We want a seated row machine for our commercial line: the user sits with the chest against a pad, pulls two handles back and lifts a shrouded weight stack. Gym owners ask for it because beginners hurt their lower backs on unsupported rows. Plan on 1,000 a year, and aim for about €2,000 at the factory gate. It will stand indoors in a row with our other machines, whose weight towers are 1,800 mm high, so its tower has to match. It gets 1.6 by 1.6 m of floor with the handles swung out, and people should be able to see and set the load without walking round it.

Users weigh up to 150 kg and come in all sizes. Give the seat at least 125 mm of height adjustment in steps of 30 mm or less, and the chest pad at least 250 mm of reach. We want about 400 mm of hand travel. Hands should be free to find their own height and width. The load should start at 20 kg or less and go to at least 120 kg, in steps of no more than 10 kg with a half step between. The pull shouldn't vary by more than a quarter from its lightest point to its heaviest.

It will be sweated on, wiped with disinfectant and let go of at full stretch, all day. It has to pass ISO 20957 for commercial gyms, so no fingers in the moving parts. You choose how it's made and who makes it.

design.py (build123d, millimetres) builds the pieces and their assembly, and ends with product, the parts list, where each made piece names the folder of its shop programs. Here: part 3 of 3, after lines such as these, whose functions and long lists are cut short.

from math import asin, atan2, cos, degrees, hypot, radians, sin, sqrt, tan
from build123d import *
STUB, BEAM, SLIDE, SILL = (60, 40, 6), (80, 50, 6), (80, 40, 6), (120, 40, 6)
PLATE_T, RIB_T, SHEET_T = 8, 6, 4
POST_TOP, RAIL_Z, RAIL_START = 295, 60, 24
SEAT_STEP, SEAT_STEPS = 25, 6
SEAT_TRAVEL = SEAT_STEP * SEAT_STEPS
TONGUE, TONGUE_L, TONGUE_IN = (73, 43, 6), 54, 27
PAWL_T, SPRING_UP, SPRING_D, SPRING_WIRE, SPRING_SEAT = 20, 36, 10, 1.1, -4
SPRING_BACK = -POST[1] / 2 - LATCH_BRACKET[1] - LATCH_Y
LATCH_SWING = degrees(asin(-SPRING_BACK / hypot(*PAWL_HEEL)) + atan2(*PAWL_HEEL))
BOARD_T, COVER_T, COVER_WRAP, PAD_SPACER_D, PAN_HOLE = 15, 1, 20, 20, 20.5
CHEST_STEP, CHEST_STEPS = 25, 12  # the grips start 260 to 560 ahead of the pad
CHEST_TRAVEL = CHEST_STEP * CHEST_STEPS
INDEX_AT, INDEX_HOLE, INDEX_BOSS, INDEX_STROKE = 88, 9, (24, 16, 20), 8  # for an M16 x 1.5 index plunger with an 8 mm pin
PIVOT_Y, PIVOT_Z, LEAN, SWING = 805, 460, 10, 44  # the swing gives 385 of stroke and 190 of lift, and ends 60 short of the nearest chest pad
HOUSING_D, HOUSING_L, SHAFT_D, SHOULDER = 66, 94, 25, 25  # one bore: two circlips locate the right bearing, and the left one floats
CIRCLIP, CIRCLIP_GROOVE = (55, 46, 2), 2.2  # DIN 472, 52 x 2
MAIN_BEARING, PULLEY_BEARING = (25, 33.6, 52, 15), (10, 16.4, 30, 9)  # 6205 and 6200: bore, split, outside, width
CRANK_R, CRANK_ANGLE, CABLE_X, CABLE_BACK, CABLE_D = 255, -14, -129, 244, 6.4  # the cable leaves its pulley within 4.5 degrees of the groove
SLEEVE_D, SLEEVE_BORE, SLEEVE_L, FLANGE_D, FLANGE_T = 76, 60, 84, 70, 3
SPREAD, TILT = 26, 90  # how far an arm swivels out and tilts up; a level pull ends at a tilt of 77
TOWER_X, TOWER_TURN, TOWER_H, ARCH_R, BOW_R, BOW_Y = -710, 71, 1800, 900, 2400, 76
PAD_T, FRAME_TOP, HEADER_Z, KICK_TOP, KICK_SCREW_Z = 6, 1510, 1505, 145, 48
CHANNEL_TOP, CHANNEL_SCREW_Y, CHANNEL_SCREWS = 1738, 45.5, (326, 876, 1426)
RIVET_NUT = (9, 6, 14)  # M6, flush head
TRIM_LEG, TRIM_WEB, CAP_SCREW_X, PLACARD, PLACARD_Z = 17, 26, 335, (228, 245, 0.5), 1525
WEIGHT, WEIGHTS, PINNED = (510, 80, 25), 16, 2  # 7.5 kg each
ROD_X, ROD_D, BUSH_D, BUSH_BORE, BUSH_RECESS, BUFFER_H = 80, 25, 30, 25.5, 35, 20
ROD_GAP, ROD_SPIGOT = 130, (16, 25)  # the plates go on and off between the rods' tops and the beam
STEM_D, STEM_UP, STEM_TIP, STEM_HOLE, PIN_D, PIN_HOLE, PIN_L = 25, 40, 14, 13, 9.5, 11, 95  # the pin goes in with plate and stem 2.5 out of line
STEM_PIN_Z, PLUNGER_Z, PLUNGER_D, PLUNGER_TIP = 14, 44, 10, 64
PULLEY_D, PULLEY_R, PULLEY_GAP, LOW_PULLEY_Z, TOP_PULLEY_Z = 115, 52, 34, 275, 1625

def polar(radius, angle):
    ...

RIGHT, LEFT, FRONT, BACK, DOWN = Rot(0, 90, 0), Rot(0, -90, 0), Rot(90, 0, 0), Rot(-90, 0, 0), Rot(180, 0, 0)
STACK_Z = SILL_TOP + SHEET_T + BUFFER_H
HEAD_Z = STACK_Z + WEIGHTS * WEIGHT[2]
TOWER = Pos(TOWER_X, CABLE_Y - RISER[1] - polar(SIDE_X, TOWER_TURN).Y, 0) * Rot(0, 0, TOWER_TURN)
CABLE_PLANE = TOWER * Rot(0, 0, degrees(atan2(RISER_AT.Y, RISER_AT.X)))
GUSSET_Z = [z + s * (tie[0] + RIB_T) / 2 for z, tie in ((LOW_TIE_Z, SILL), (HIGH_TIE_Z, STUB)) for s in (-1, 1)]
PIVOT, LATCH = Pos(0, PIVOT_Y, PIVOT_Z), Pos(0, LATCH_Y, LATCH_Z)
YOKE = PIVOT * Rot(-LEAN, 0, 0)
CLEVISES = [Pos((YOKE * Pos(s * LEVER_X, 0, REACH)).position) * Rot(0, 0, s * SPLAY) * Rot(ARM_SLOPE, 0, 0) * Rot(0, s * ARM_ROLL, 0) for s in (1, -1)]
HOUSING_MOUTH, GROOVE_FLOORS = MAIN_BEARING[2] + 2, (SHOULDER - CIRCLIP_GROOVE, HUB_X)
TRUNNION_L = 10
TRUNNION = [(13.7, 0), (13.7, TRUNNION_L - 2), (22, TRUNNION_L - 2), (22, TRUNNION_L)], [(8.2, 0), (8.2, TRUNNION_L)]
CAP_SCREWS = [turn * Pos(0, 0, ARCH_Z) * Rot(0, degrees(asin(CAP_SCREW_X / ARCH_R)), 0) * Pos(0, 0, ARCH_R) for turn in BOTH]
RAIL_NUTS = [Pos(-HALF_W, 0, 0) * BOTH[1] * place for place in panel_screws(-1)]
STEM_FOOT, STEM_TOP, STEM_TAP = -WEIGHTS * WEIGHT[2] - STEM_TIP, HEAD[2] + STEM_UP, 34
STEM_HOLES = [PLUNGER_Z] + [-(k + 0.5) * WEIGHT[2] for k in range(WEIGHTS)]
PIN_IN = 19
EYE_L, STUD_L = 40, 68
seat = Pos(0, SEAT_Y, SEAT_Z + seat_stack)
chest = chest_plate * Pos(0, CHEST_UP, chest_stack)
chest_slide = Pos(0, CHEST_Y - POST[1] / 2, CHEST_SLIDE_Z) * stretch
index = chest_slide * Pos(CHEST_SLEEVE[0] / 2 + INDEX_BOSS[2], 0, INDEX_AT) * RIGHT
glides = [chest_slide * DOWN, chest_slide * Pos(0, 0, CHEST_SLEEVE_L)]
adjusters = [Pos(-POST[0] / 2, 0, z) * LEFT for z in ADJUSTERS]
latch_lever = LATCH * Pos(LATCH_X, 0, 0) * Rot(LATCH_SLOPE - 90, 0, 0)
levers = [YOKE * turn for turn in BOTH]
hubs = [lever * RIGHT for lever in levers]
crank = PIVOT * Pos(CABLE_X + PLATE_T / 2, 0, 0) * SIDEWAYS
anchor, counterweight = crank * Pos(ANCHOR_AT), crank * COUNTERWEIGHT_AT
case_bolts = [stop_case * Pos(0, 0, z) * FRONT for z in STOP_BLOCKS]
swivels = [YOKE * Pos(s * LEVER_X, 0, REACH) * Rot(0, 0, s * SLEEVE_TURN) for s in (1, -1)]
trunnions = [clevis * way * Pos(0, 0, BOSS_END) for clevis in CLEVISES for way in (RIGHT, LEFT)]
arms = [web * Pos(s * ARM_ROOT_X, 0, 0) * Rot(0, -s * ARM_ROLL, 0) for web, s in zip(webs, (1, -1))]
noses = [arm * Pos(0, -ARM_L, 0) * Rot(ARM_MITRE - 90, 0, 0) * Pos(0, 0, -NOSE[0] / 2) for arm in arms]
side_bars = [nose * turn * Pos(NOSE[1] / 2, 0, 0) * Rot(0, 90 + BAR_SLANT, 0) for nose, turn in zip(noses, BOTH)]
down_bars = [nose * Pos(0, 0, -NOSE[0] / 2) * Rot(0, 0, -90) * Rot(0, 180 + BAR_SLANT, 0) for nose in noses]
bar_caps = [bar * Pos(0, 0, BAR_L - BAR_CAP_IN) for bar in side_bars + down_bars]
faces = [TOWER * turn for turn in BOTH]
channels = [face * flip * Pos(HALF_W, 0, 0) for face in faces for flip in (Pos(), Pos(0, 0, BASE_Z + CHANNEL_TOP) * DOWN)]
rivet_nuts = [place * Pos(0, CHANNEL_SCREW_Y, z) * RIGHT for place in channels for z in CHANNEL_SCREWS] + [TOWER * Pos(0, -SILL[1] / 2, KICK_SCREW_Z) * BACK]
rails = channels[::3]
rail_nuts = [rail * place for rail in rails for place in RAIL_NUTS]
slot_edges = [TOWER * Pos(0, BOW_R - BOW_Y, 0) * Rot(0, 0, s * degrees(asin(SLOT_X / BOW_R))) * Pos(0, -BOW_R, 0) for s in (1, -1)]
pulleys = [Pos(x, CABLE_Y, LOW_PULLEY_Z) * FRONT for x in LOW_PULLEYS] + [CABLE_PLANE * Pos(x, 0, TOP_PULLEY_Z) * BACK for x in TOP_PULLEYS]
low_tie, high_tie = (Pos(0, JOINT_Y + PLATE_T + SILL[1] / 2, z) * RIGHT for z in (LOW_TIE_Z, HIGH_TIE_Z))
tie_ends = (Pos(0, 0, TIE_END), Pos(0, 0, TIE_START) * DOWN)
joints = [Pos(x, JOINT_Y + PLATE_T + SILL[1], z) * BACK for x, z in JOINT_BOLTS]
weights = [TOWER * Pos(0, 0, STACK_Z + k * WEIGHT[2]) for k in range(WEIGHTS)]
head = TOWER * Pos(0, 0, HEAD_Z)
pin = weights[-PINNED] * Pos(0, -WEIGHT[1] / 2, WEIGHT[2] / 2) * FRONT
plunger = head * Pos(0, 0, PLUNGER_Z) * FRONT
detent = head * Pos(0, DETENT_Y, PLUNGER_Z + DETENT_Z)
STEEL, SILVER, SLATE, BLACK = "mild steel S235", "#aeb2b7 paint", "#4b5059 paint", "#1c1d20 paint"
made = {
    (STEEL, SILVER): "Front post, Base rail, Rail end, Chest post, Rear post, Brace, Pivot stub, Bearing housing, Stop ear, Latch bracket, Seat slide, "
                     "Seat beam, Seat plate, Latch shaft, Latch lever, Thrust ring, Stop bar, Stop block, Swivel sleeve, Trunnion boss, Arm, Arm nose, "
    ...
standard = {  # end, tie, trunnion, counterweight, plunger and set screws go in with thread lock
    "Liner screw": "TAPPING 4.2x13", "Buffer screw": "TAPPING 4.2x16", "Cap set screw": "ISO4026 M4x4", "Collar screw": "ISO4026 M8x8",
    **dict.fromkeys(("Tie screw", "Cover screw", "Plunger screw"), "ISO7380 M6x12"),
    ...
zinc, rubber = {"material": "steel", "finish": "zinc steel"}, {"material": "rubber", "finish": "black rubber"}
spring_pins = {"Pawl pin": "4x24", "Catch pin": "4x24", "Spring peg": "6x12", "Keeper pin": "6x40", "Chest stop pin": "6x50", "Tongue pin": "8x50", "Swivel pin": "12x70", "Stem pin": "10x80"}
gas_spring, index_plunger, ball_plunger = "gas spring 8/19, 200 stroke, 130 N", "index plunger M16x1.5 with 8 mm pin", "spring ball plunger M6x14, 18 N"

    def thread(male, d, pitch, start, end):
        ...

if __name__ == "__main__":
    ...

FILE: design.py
    others = {
        **{name: {"bought": f"spring pin ISO 8752 {size}", "material": "spring steel", "finish": "blackened steel"} for name, size in spring_pins.items()},
        "Gas cylinder": {"bought": gas_spring, "material": "steel", "finish": BLACK, "grams": 190, **thread(True, 6, 1, 0, 7.5)},  # raises the empty seat, which weighs 100 N
        "Gas rod": {"bought": gas_spring, "material": "steel", "finish": "chrome", "grams": 90},
        "Index body": {"bought": index_plunger, **zinc, "grams": 40, **thread(True, 16, 1.5, 0, -22)},
        "Index pin": {"bought": index_plunger, "material": "steel", "finish": "black plastic", "grams": 28},
        "Detent body": {"bought": ball_plunger, **zinc, "grams": 2, **thread(True, 6, 1, 14, 0)},
        "Detent ball": {"bought": ball_plunger, "material": "steel", "finish": "chrome", "grams": 0.2},
        "Adjusting screw": {"bought": "set screw DIN 913 M10x1, 16 long", **zinc, "grams": 7, **thread(True, 10, 1, 0, -16)},
        "Slide bush": {"bought": "telescope bush with sprung pads, for 40 x 40 in 50 x 50 x 2 tube", "material": "PA6", "finish": "black plastic", "grams": 20},
        "Circlip": {"bought": "circlip DIN 472 52x2", "material": "spring steel", "finish": "blackened steel", "grams": 8, "flexible": True},
        "Rivet nut": {"bought": "rivet nut M6 with flush head", **zinc, "grams": 4, **thread(False, 6, 1, 0, RIVET_NUT[2])},
        "Panel bush": {"bought": "flanged compression limiter for M6, 3 mm panel", **zinc, "grams": 2},
        "Tee nut": {"bought": "tee nut M8x15", **zinc, "grams": 8, **thread(False, 8, 1.25, 1.5, -BOARD_T)},
        "Cable stud": {"bought": "swaged M12 stud for 4.8 mm wire rope", **zinc, "grams": 70, **thread(True, 12, 1.75, 20, -22)},
        "Cable eye": {"bought": "swaged eye for 4.8 mm wire rope", **zinc, "grams": 35},
        "Key": {"bought": "parallel key DIN 6885 A 8x7x40", **zinc, "grams": 17},
        "End washer": {"bought": "wide washer ISO 7094 M10", **zinc, "grams": 19},
        "Rod collar": {"bought": "shaft collar DIN 705 A 25", "material": "steel", "finish": "blackened steel", "grams": 90,
                       "threads": [{"male": False, "d": 8, "pitch": 1.25, "from": [0, -20, 0], "to": [0, -ROD_D / 2, 0]}]},
        "Pin magnet": {"bought": "ring magnet 15 x 10 x 2", "material": "neodymium", "finish": "nickel", "grams": 1.5},
        "Latch cap": {"bought": "tube plug 25 round", **rubber, "grams": 4},
        "Low tie plug": {"bought": "tube plug 120 x 40", **rubber, "grams": 30},
        "High tie plug": {"bought": "tube plug 60 x 40", **rubber, "grams": 16},
        "Chest slide plug": {"bought": "tube plug 40 x 40", **rubber, "grams": 11},
    }

    def copies(names, *numbers):
        return [f"{name}-{k}" for name in names.split(", ") for k in numbers or (1,)]

    def axis(place, sign=1):
        return Plane(place).z_dir * sign

    def put(name, way, travel=150):
        return {"put": [name], "from": way, "travel": travel}

    def puts(name, places, sign=1, travel=80, first=1):
        """One step for each copy, along the z of its place."""
        return [put(f"{name}-{k}", axis(place, sign), travel) for k, place in enumerate(places, first)]

    def joined(how, base, *pieces):
        return [[piece, base, how] for piece in pieces]

    def paired(how, name, base, count, each=1):
        return [[f"{name}-{k + 1}", f"{base}-{k // each + 1}", how] for k in range(count)]

    def sleeve_on(k):
        return [{"group": f"sleeve {k}", "steps": [put(f"Swivel sleeve-{k}", UP), *puts("Trunnion boss", trunnions[2 * k - 2:2 * k], first=2 * k - 1)]},
                *[put(name, axis(YOKE), 200) for name in (f"Swivel bush-{2 * k}", f"@sleeve {k}", f"Swivel bush-{2 * k - 1}", f"Lever cap-{k}")],
                put(f"Swivel pin-{k}", axis(levers[k - 1] * BACK))]

    def over_rods(name, z):
        return {"put": [name], "path": [(0, 0, FRAME_TOP - ROD_GAP + 2 - z), axis(pin, -150)]}

    def hands(joint, angle):
        return {f"{joint} {k}": angle for k in (1, 2)}

    def stroke(row, raised):
        return {"row": row, "cable eye": row, **hands("raise", raised), **dict.fromkeys(sheaves, degrees(LIFT / PULLEY_R) * row / SWING)}

    def on_cable(body, place, x, y, way):
        return [body, (place * Pos(x, y, 0)).position, axis(place * way)]

    UP, BELOW, NEAR, FAR, TO_LEFT, TO_RIGHT = (0, 0, 1), (0, 0, -1), (0, -1, 0), (0, 1, 0), (-1, 0, 0), (1, 0, 0)
    at_rest, pulled = ((polar(CRANK_R, CRANK_ANGLE + row) - (CABLE_BACK, LOW_PULLEY_Z - PIVOT_Z)).length for row in (0, SWING))
    LIFT, resting, sheaves = pulled - at_rest, WEIGHTS - PINNED, [f"pulley {k}" for k in (1, 2, 3, 4)]
    product = {
        "name": "Seated row machine",
        "yearly": 1000,
        "pieces": {
            **{name: {"folder": name.lower().replace(" ", "_"), "material": material, "finish": finish} for (material, finish), names in made.items() for name in names.split(", ")},
            **{name: {"bought": size} for name, size in standard.items()},
            **others,
        },
        "bodies": {
            "frame": [],
            "seat": copies("Seat slide, Seat beam, Seat plate, Seat tongue, Tongue pin, Seat grip, Seat board, Seat foam, Seat cover, Seat pan, Gas cylinder")
                    + copies("Tee nut, Seat spacer, Seat screw", 1, 2, 3, 4),
            "chest pad": copies("Chest slide, Chest stop pin, Chest slide plug, Chest plate, Chest board, Chest foam, Chest cover, Chest pan")
                         + copies("Chest spacer, Chest screw", 1, 2, 3, 4) + copies("Tee nut", 5, 6, 7, 8),
            "index pin": ["Index pin-1"],
            "latch": copies("Pawl, Latch shaft, Pawl pin, Latch lever") + copies("Latch cap, Pawl spacer", 1, 2),
            "yoke": copies("Pivot shaft, Hub cover, Tie rod, Crank, Counterweight, Anchor screw, Anchor nut, Stop plate, Stop bar") + ["Trunnion-5"]
                    + copies("Pivot bearing inner, Key, Hub, End washer, End screw, Lever, Lever cap, Thrust ring, Tie screw, Counterweight screw, Swivel pin", 1, 2),
            "cable eye": ["Cable eye-1"],
            **{f"sleeve {k}": copies("Swivel sleeve", k) + copies("Swivel bush, Trunnion boss, Trunnion, Trunnion screw", 2 * k - 1, 2 * k) for k in (1, 2)},
            **{f"arm {k}": copies("Clevis, Arm buffer, Buffer screw, Arm, Arm nose, Side grip, Down grip", k) + copies("Nose cap", 2 * k - 1, 2 * k)
                           + copies("Handle bar, Bar cap, Cap set screw", k, k + 2) for k in (1, 2)},
            "stack": copies("Head plate, Stem, Stem pin, Cable stud, Stud nut, Plunger screw, Detent body") + copies("Head bush", 1, 2)
                     + copies("Weight plate, Weight label", *range(resting + 1, WEIGHTS + 1)) + copies("Plate bush", *range(2 * resting + 1, 2 * WEIGHTS + 1)),
            "pin": copies("Selector pin, Pin knob, Pin magnet"),
            "plunger": copies("Plunger, Catch pin, Increment knob, Knob face"),
            "detent": ["Detent ball-1"],
            **{f"pulley {k}": copies("Pulley, Pulley bearing outer", k) for k in (1, 2, 3, 4)},
        },
        "joins": [
            *joined("weld", "Base rail-1", *copies("Front post, Rail end, Chest post, Brace")),
            *joined("weld", "Rear post-1", *copies("Rail end, Pivot stub, Joint plate")),
            *joined("weld", "Pivot stub-1", *copies("Brace, Bearing housing, Stop ear, Joint plate")),
            *joined("weld", "Front post-1", *copies("Latch bracket, Post plate, Post collar")), *joined("weld", "Chest post-1", "Chest sleeve-1", "Post plate-2"),
            ["Index boss-1", "Chest sleeve-1", "weld"], ["Chest plate-1", "Chest slide-1", "weld"], ["Latch shaft-1", "Latch lever-1", "weld"],
            *joined("weld", "Seat beam-1", *copies("Seat slide, Seat plate")), ["Seat plate-1", "Seat slide-1", "weld"],
            *paired("weld", "Lever", "Hub", 2), *paired("weld", "Thrust ring", "Lever", 2),
            *joined("weld", "Hub-2", *copies("Crank, Stop plate")), ["Stop bar-1", "Stop plate-1", "weld"], *paired("weld", "Stop block", "Stop ear", 2, 2),
            *paired("weld", "Trunnion boss", "Swivel sleeve", 4, 2),
            *paired("weld", "Arm", "Clevis", 2), *paired("weld", "Arm", "Arm nose", 2),
            *[[f"Handle bar-{k + n}", f"Arm nose-{k}", "weld"] for k in (1, 2) for n in (0, 2)],
            *[[upright, beam, "weld"] for upright in copies("Upright", 1, 2) for beam in copies("Tower base, Sill, Top beam")],
            *joined("weld", "Panel rib-1", *copies("Sill, Increment sleeve")), *joined("weld", "Top beam-1", "Panel rib-2", *copies("Pulley cheek", 1, 2)),
            *joined("weld", "Tower side right-1", *copies("Upright, Cover lug, Tower base")),
            *joined("weld", "Upright-1", *copies("Tie gusset", 1, 2, 3, 4)),
            *joined("weld", "Low tie-1", *copies("Tie gusset", 1, 2)), *joined("weld", "High tie-1", *copies("Tie gusset", 3, 4)),
            *joined("weld", "Tower side left-1", "Tower base-1", *copies("Upright, Cover lug", 2)),
            ["Pulley lug-1", "Low tie-1", "weld"], *paired("weld", "Header", "Top cover", 2, 2),
            ["Front foot-1", "Front post-1", "press"], ["Rear foot-1", "Rear post-1", "press"], ["Seat grip-1", "Seat plate-1", "press"],
            ["Tongue pin-1", "Seat beam-1", "press"], ["Pawl pin-1", "Pawl-1", "press"], ["Stem pin-1", "Head plate-1", "press"], ["Hub cover-1", "Hub-1", "press"],
            *paired("press", "Latch cap", "Latch lever", 2, 2), *paired("press", "Lever cap", "Lever", 2), *paired("press", "Nose cap", "Arm nose", 4, 2),
            *paired("press", "Low tie plug", "Low tie", 2, 2), *paired("press", "High tie plug", "High tie", 2, 2),
            *paired("press", "Swivel pin", "Lever", 2), ["Spring peg-1", "Latch bracket-1", "press"], *joined("press", "Chest slide-1", *copies("Chest stop pin, Chest slide plug")),
            *[[keeper, cheek, "press"] for keeper in copies("Keeper pin", 1, 2) for cheek in copies("Pulley cheek", 1, 2)], ["Catch pin-1", "Plunger-1", "press"],
            *paired("crimp", "Rivet nut", "Upright", 12, 6), ["Rivet nut-13", "Sill-1", "crimp"],
            *[[f"Rivet nut-{14 + k}", f"Rear rail-{k // len(RAIL_NUTS) + 1}", "crimp"] for k in range(len(rail_nuts))],
            *paired("press", "Side grip", "Handle bar", 2), *[[f"Down grip-{k}", f"Handle bar-{k + 2}", "press"] for k in (1, 2)],
            *paired("snap", "Slide bush", "Chest sleeve", 2, 2), *paired("overmould", "Pulley", "Pulley bearing outer", 4),
            *paired("snap", "Plate bush", "Weight plate", 2 * WEIGHTS, 2), *paired("snap", "Head bush", "Head plate", 2, 2), *paired("snap", "Swivel bush", "Swivel sleeve", 4, 2),
            *joined("press", "Seat board-1", *copies("Tee nut", 1, 2, 3, 4)), *joined("press", "Chest board-1", *copies("Tee nut", 5, 6, 7, 8)),
            ["Pin knob-1", "Selector pin-1", "overmould"], ["Increment knob-1", "Plunger-1", "overmould"],
            *[[f"{pad} {layer}-1", f"{pad} board-1", "glue"] for pad in ("Seat", "Chest") for layer in ("foam", "cover")],
            *paired("glue", "Arm buffer", "Clevis", 2), *paired("glue", "Tower pad", "Tower base", 2, 2), *paired("glue", "Slot trim", "Front panel", 2),  # all with elastic adhesive
            ["Bumper-1", "Stop block-1", "glue"], ["End bumper-1", "Stop block-2", "glue"], ["Seat buffer-1", "Post plate-1", "glue"],
            ["Placard-1", "Header-1", "glue"], *paired("glue", "Weight label", "Weight plate", WEIGHTS), ["Pin magnet-1", "Pin knob-1", "glue"], ["Knob face-1", "Increment knob-1", "glue"],
            ["Gas rod-1", "Post plate-1", "rests"],  # the gas presses it into its seat
            *joined("rests", "Tower base-1", *copies("Front panel", 1, 2)),
            *joined("rests", "Panel rib-1", "Increment weight-1", *copies("Stack buffer", 1, 2)),
            *[["Weight plate-1", buffer, "rests"] for buffer in copies("Stack buffer", 1, 2)],
            *[[f"Weight plate-{k + 1}", f"Weight plate-{k}", "rests"] for k in range(1, resting)],
        ],
        "joints": [
            {"name": "row", "type": "hinge", "on": "frame", "moves": "yoke", "at": PIVOT.position, "axis": TO_RIGHT, "range": [0, SWING], "holds_by": "hand"},
            {"name": "cable eye", "type": "hinge", "on": "yoke", "moves": "cable eye", "at": anchor.position, "axis": TO_LEFT, "holds_by": "load"},
            *[{"name": f"spread {k}", "type": "hinge", "on": "yoke", "moves": f"sleeve {k}", "at": place.position, "axis": axis(place, s), "range": [0, SPREAD], "holds_by": "hand"}
              for k, place, s in zip((1, 2), swivels, (1, -1))],
            *[{"name": f"raise {k}", "type": "hinge", "on": f"sleeve {k}", "moves": f"arm {k}", "at": place.position, "axis": axis(place * LEFT), "range": [0, TILT],
               "holds_by": "hand"} for k, place in enumerate(CLEVISES, 1)],
            {"name": "lift", "type": "slide", "on": "frame", "moves": "stack", "at": head.position, "axis": UP, "range": [0, LIFT]},
            {"name": "select", "type": "slide", "on": "stack", "moves": "pin", "at": pin.position, "axis": axis(pin), "range": [0, PIN_L - PIN_IN], "comes_out": True,
             "holds_by": ["Pin magnet-1", f"Weight plate-{resting + 1}"]},
            {"name": "half step", "type": "hinge", "on": "stack", "moves": "plunger", "at": plunger.position, "axis": axis(plunger, -1), "holds_by": ["Detent ball-1", "Plunger-1"]},
            {"name": "detent", "type": "slide", "on": "stack", "moves": "detent", "at": detent.position, "axis": UP, "range": [0, 1]},
            {"name": "release", "type": "hinge", "on": "frame", "moves": "latch", "at": LATCH.position, "axis": TO_RIGHT, "range": [0, LATCH_SWING]},
            {"name": "seat height", "type": "slide", "on": "frame", "moves": "seat", "at": (0, 0, POST_TOP), "axis": UP, "range": [0, SEAT_TRAVEL],
             "after": {"release": LATCH_SWING}, "holds_by": ["Pawl-1", "Seat slide-1"]},
            {"name": "unlock", "type": "slide", "on": "frame", "moves": "index pin", "at": index.position, "axis": BELOW, "range": [0, INDEX_STROKE],
             "holds_by": ["Index pin-1", "Index body-1"]},  # the plunger's own spring holds it in
            {"name": "chest reach", "type": "slide", "on": "frame", "moves": "chest pad", "at": chest_slide.position, "axis": NEAR, "range": [0, CHEST_TRAVEL],
             "after": {"unlock": INDEX_STROKE}, "holds_by": ["Index pin-1", "Chest slide-1"]},
            *[{"name": f"pulley {k}", "type": "hinge", "on": "frame", "moves": f"pulley {k}", "at": place.position, "axis": axis(place, -1)} for k, place in enumerate(pulleys, 1)],
        ],
        "couples": [
            {"follows": "lift", "drive": "row", "ratio": LIFT / SWING, "cable": True},
        ],
        "followers": [{"joint": "detent", "between": ["Detent ball-1", "Plunger-1"], "toward": -1}],
        "stops": [
            {"joint": "row", "at": 0, "between": ["Stop bar-1", "Bumper-1"]},
            {"joint": "row", "at": SWING, "between": ["Stop bar-1", "End bumper-1"]},
            {"joint": "seat height", "at": 0, "between": ["Seat slide-1", "Seat buffer-1"]},
            {"joint": "seat height", "at": SEAT_TRAVEL, "between": ["Seat tongue-1", "Chest post-1"]},
            {"joint": "chest reach", "at": 0, "between": ["Chest plate-1", "Slide bush-1"]},
            {"joint": "chest reach", "at": CHEST_TRAVEL, "between": ["Chest stop pin-1", "Slide bush-2"]},
            *[{"joint": f"spread {k}", "at": at, "between": copies("Swivel sleeve, Swivel pin", k)} for k in (1, 2) for at in (0, SPREAD)],
            *[{"joint": f"raise {k}", "at": at, "between": copies("Arm buffer, Lever", k)} for k in (1, 2) for at in (0, TILT)],
            {"joint": "release", "at": LATCH_SWING, "between": ["Pawl-1", "Latch bracket-1"]},
        ],
        "springs": [{"copy": "Latch spring-1", "from": ["frame", LATCH.position + (0, SPRING_BACK, SPRING_UP)], "to": ["latch", LATCH.position + (0, SPRING_SEAT, SPRING_UP)]}],
        "cables": [
            {"d": CABLE_D, "finish": "black plastic", "through": [
                ["yoke", (anchor * Pos(0, 0, -PLATE_T / 2)).position, BELOW], on_cable("cable eye", anchor * Pos(0, 0, -PLATE_T / 2), 0, -EYE_L, FRONT),
                on_cable("frame", pulleys[0], PULLEY_R, 0, FRONT), on_cable("frame", pulleys[0], 0, -PULLEY_R, LEFT),
                on_cable("frame", pulleys[1], 0, -PULLEY_R, LEFT), on_cable("frame", pulleys[1], -PULLEY_R, 0, BACK),
                on_cable("frame", pulleys[2], PULLEY_R, 0, FRONT), on_cable("frame", pulleys[2], 0, -PULLEY_R, LEFT),
                on_cable("frame", pulleys[3], 0, -PULLEY_R, LEFT), on_cable("frame", pulleys[3], -PULLEY_R, 0, BACK),
                ["stack", head.position + (0, 0, STEM_TOP + STUD_L), BELOW]]},
            {"d": 4, "finish": "black plastic", "through": [
                on_cable("pin", pin * Pos(0, 0, PIN_IN + 3), 0, 0, Pos()), on_cable("pin", pin * Pos(0, 0, 90), 14, -35, FRONT),
                on_cable("stack", pin * Pos(0, 0, 24), 26, -35, BACK), on_cable("stack", pin, 26, 55, DOWN)]},
        ],
        "order": [
            put("Base rail-1", UP), put("Front post-1", NEAR), put("Chest post-1", UP), put("Rail end-1", FAR), put("Rear post-1", FAR), put("Brace-1", UP),
            put("Pivot stub-1", UP), put("Bearing housing-1", NEAR), put("Stop ear-1", TO_LEFT), put("Joint plate-1", FAR), put("Latch bracket-1", NEAR),
            put("Post plate-1", BELOW), put("Chest sleeve-1", FAR), put("Index boss-1", BELOW), put("Post plate-2", UP),
            put("Post collar-1", UP), *puts("Stop block", case_bolts, -1),
            {"group": "tower", "steps": [
                *[put(name, UP) for name in ("Tower base-1", "Upright-1", "Upright-2", "Sill-1", "Panel rib-1", "Increment sleeve-1", "Top beam-1", "Pulley cheek-1", "Pulley cheek-2")],
                *puts("Tie gusset", [TOWER * RIGHT] * len(GUSSET_Z)), *puts("Keeper pin", pulleys[2:]), *puts("Rivet nut", rivet_nuts, -1),
                put("Panel rib-2", axis(pin), 200), put("Tower side right-1", axis(TOWER * RIGHT)), put("Tower side left-1", axis(TOWER * LEFT)), *puts("Cover lug", faces),
                put("Low tie-1", FAR), put("High tie-1", FAR), put("Pulley lug-1", TO_RIGHT),
                *puts("Tower pad", faces, -1), *puts("Low tie plug", [low_tie * end for end in tie_ends]), *puts("High tie plug", [high_tie * end for end in tie_ends])]},
            put("Front foot-1", BELOW), put("Rear foot-1", BELOW), put("Guard channel-1", TO_LEFT), put("@tower", TO_LEFT, 300),
            *puts("Bolt", joints, -1), *puts("Crush tube", joints), *puts("Washer", joints), *puts("Lock nut", joints, first=5),
            *[{"group": f"rail {k}", "steps": [put(f"Rear rail-{k}", UP), *puts("Rivet nut", [rail * place for place in RAIL_NUTS], first=10 + 4 * k)]} for k, rail in enumerate(rails, 1)],
            *[step for k in (1, 2) for step in (put(f"@rail {k}", axis(pin, -1), 50), {"put": copies("Front panel, Edge channel", k), "from": axis(pin), "travel": 50})],
            *puts("Channel screw", [place * LEFT for place in channels for _ in CHANNEL_SCREWS]),
            put("Kick spacer-1", axis(pin)), put("Kick panel-1", UP, CHANNEL_TOP), put("Kick screw-1", axis(pin)),
            *[{"put": [f"Slot trim-{k}"], "path": [axis(edge * way, TRIM_LEG + 1), axis(pin, 80)]} for k, edge, way in zip((1, 2), slot_edges, (LEFT, RIGHT))],
            # Rods and stack go in from the back, without rising above the tower
            *[{"put": [rod], "path": [(0, 0, SILL[0] + 2), axis(pin, -150)]} for rod in copies("Guide rod", 1, 2)],

            *[over_rods(buffer, STACK_Z - BUFFER_H) for buffer in copies("Stack buffer", 1, 2)],
            *[step for k, place in enumerate(weights, 1) for step in (
                {"group": f"plate {k}", "steps": [put(f"Weight plate-{k}", UP), put(f"Weight label-{k}", axis(pin)), *puts("Plate bush", faces, travel=30, first=2 * k - 1)]}, over_rods(f"@plate {k}", place.position.Z))],
            {"group": "plunger", "steps": [put("Plunger-1", UP), put("Increment knob-1", axis(pin)), put("Knob face-1", axis(pin))]},
            {"group": "head", "steps": [put("Head plate-1", UP), *puts("Head bush", faces), put("Stem-1", BELOW), put("Stem pin-1", axis(pin))]},
            over_rods("@head", HEAD_Z), put("Stud nut-1", UP), put("Cable stud-1", UP), put("Increment weight-1", UP, 500),
            *puts("Rod collar", [pin, pin], -1), *puts("Rod stub", faces, travel=350), *puts("Collar screw", [pin, pin], -1),
            put("@plunger", axis(pin)), put("Catch pin-1", UP), put("Plunger screw-1", UP), {"put": copies("Detent body, Detent ball"), "from": UP, "travel": 80},
            {"group": "pin", "steps": [put("Selector pin-1", UP), put("Pin knob-1", axis(pin)), put("Pin magnet-1", axis(pin, -1))]},
            *[{"group": f"pulley {k}", "steps": [{"put": copies("Pulley bearing inner, Pulley bearing outer", k)}, put(f"Pulley-{k}", axis(place)),
                                                 put(f"Pulley spacer-{k}", axis(place)), put(f"Pulley standoff-{k}" if k < 3 else f"Pulley spacer-{k + 2}", axis(place, -1))]}
              for k, place in enumerate(pulleys, 1)],
            # The cable is laid in each groove before its pulley goes in
            {"put": ["@pulley 2"], "path": [(100, 0, 0), (0, -100, 0)]}, put("@pulley 1", NEAR, 100), put("Cable guard-1", UP),
            *[{"put": [f"@pulley {k}"], "path": [axis(CABLE_PLANE * way, 130), (0, 0, 300)]} for k, way in ((3, LEFT), (4, RIGHT))],
            {"put": ["Lock nut-3"], "path": [axis(CABLE_PLANE * RIGHT, 16), (0, 0, 300)]},
            *puts("Guard bolt", pulleys[:2]), *puts("Top bolt", pulleys[2:]), *puts("Lock nut", pulleys[:2], -1), put("Lock nut-4", axis(pulleys[3], -1)),
            put("Circlip-1", TO_RIGHT), put("Pivot shaft-1", TO_RIGHT, 200),
            *[{"put": copies("Pivot bearing inner, Pivot bearing outer", k), "from": axis(hub), "travel": 120} for k, hub in enumerate(hubs, 1)],
            put("Circlip-2", TO_RIGHT), *puts("Key", [YOKE, YOKE], -1, 20),
            {"group": "right lever", "steps": [put("Hub-1", UP), put("Lever-1", axis(YOKE)), put("Thrust ring-1", axis(YOKE), 200), put("Hub cover-1", TO_LEFT), *sleeve_on(1)]},
            {"group": "left lever", "steps": [put("Hub-2", UP), put("Lever-2", axis(YOKE)), put("Thrust ring-2", axis(YOKE), 200), put("Crank-1", TO_LEFT),
                                              put("Stop plate-1", TO_RIGHT), put("Stop bar-1", FAR), *sleeve_on(2),
                                              put("Counterweight-1", TO_LEFT), *puts("Counterweight screw", [crank, crank])]},

            put("Bumper-1", TO_LEFT), put("End bumper-1", TO_LEFT), put("@left lever", TO_LEFT), put("Tie rod-1", TO_RIGHT), put("@right lever", TO_RIGHT),
            *puts("End washer", hubs), *puts("End screw", hubs), *puts("Tie screw", hubs),
            {"put": ["Stop cover-1"], "path": [(-23, 0, 0), (0, 0, 350)]}, *puts("Case screw", case_bolts), *puts("Case nut", case_bolts, -1),
            put("Cable eye-1", TO_LEFT), put("Trunnion-5", TO_LEFT), put("Anchor screw-1", TO_RIGHT, 35), put("Anchor nut-1", TO_LEFT),
            *[step for k, (arm, nose) in enumerate(zip(arms, noses), 1) for step in (
                {"group": f"arm {k}", "steps": [
                    put(f"Arm nose-{k}", UP), put(f"Arm-{k}", axis(nose)), put(f"Clevis-{k}", axis(arm * BACK)),
                    put(f"Handle bar-{k}", axis(side_bars[k - 1])), put(f"Handle bar-{k + 2}", axis(down_bars[k - 1])),
                    put(f"Arm buffer-{k}", axis(arm * BACK)), put(f"Buffer screw-{k}", axis(arm * FRONT), 20),
                    *puts("Nose cap", [nose * FRONT, nose * BACK], travel=20, first=2 * k - 1)]},
                put(f"@arm {k}", axis(arm * FRONT), 70),
                *puts("Trunnion", trunnions[2 * k - 2:2 * k], travel=10, first=2 * k - 1), *puts("Trunnion screw", trunnions[2 * k - 2:2 * k], travel=21, first=2 * k - 1))],
            *puts("Side grip", side_bars, travel=160), *puts("Down grip", down_bars, travel=160), *puts("Bar cap", bar_caps),
            *puts("Cap set screw", [cap * RIGHT for cap in bar_caps]),
            put("Seat buffer-1", UP, 300), put("Liner-1", UP, 300), put("Liner screw-1", TO_RIGHT),
            put("Adjusting liner-1", UP, 300), *puts("Adjusting screw", adjusters), *puts("Adjusting nut", adjusters),
            {"group": "carriage", "steps": [put("Seat slide-1", UP), put("Seat beam-1", FAR), put("Seat plate-1", UP),
                                            {"put": copies("Gas cylinder, Gas rod"), "from": BELOW, "travel": 300}]},
            put("@carriage", UP, 320),
            {"put": ["Pawl-1"], "path": [(0, -11, 0), (0, 0, -100), (0, -100, 0)]}, *puts("Pawl spacer", faces, -1, 30),
            {"group": "latch", "steps": [put("Latch lever-1", UP), put("Latch shaft-1", TO_LEFT), *puts("Latch cap", [latch_lever * DOWN, latch_lever])]},
            put("@latch", TO_RIGHT), put("Pawl pin-1", NEAR), put("Latch spring-1", UP, 60), put("Spring peg-1", NEAR),
            {"group": "chest carriage", "steps": [put("Chest slide-1", UP), put("Chest plate-1", NEAR), put("Chest slide plug-1", FAR)]},
            *puts("Slide bush", glides), put("@chest carriage", NEAR, 500), put("Chest stop pin-1", UP), {"put": copies("Index body, Index pin"), "from": BELOW, "travel": 40},
            {"put": ["Seat tongue-1"], "path": [(0, TONGUE_IN + 2, 0), (0, 0, 100), (0, -80, 0)]}, put("Tongue pin-1", TO_RIGHT),
            *[step for pad, place, first, out in (("Seat", seat, 1, 72), ("Chest", chest, 5, 42)) for step in (
                {"group": f"{pad} pad", "steps": [put(f"{pad} board-1", UP), *puts("Tee nut", [place] * 4, first=first), put(f"{pad} foam-1", axis(place)),
                                                  put(f"{pad} cover-1", axis(place)), *puts(f"{pad} spacer", [place] * 4, -1), put(f"{pad} pan-1", axis(place, -1))]},
                put(f"@{pad} pad", axis(place)),
                *[{"put": [f"{pad} screw-{k}"], "path": [axis(place, -out), (s * 400, 0, 0)]} for k, s in zip((1, 2, 3, 4), (-1, -1, 1, 1))])],
            put("Seat grip-1", NEAR),
            put("Rear panel-1", axis(pin, -1)), *puts("Panel bush", rail_nuts), *puts("Panel screw", rail_nuts),
            {"group": "hood", "steps": [put("Top cover-1", UP), *puts("Header", faces, -1), put("Placard-1", axis(pin))]},
            put("@pin", axis(pin)), put("@hood", UP, 300), *puts("Cover screw", [TOWER * place for place in CAP_SCREWS]),
        ],
        "show": [
            {"move": {"release": LATCH_SWING, "unlock": INDEX_STROKE}, "seconds": 0.3},
            {"move": {"seat height": 3 * SEAT_STEP, "chest reach": 8 * CHEST_STEP, "half step": 180}, "seconds": 1},
            {"move": {"release": 0, "unlock": 0}, "seconds": 0.3},
            {"move": stroke(0, 25), "seconds": 0.6},
            {"move": stroke(SWING, 70), "seconds": 1.6},
            {"move": stroke(0, 25), "seconds": 1.6},
            {"move": hands("spread", SPREAD / 2), "seconds": 0.4},
            {"move": {**hands("spread", 0), **hands("raise", 0)}, "seconds": 0.6},
        ],
        "carries": [{"on": ["Seat cover-1"], "newtons": 1500}, {"on": ["Chest cover-1"], "newtons": 700, "way": FAR}],
        "spec": {
            "size": [None, None, TOWER_H],
            "work": [{"drive": "row", "by": "arm", "out": "lift", "travel": 195}],
            "loads": [{"on": "Seat cover-1", "newtons": 1500}, *[{"on": grip, "newtons": 350, "way": NEAR} for grip in copies("Side grip", 1, 2)]],
        },
        "tolerances": {name: {"general": "ISO 2768-mK", "datums": datums, "features": features} for name, (datums, features) in {
            "Pivot shaft": ([(14, 0, SHOULDER), (0, SHAFT_D / 2, SHOULDER + 7)], [{"at": (0, SHAFT_D / 2, s * (SHOULDER + 7)), "size": "js6", "ra": 0.8} for s in (1, -1)]),
            "Bearing housing": ([(0, 30, HOUSING_L / 2), (0, MAIN_BEARING[2] / 2, 0)],
                                [{"at": (0, MAIN_BEARING[2] / 2, s * (SHOULDER + 7)), "size": "H7", "position": 0.1, "ra": 1.6} for s in (1, -1)]
                                + [{"at": (0, CIRCLIP[0] / 2, z + 1), "size": "H12", "ra": 3.2} for z in GROOVE_FLOORS]),
            "Trunnion": ([(0, 5.5, 0), (0, TRUNNION[0][0][0] / 2, 4)], [{"at": (0, TRUNNION[0][0][0] / 2, 4), "size": "h10"}, {"at": (0, 9, TRUNNION_L - 2), "place": 0.1}]),
            "Hub": ([(-14, 0, 0), (-SHAFT_D / 2, 0, 40)], [{"at": (-SHAFT_D / 2, 0, 40), "size": "H8"}]),
            "Swivel sleeve": ([(0, 34, SLEEVE_L / 2), (0, SLEEVE_BORE / 2, 34)], [{"at": (0, SLEEVE_BORE / 2, z), "size": "H9"} for z in (34, -34)]),
            "Weight plate": ([(150, 0, WEIGHT[2]), (-ROD_X, 0, 12), (ROD_X, 0, 12)], [{"at": (150, 0, 0), "place": 0.1}, {"at": (0, -28, WEIGHT[2] / 2), "size": "H12", "position": 0.4}]),
            "Head plate": ([(150, 0, 0), (-ROD_X, 0, 52), (ROD_X, 0, 52)],
                           [{"at": (0, 18, PLUNGER_Z), "size": "H8"}, {"at": (0, 28, STEM_PIN_Z), "size": "H12", "position": 0.4}]),
            "Stem": ([(10, 0, STEM_TOP), (STEM_D / 2, 0, 0)], [{"at": (0, 6, z), "size": "H12", "position": 0.4} for z in (STEM_PIN_Z, STEM_HOLES[-1])]),
        }.items()},
    }
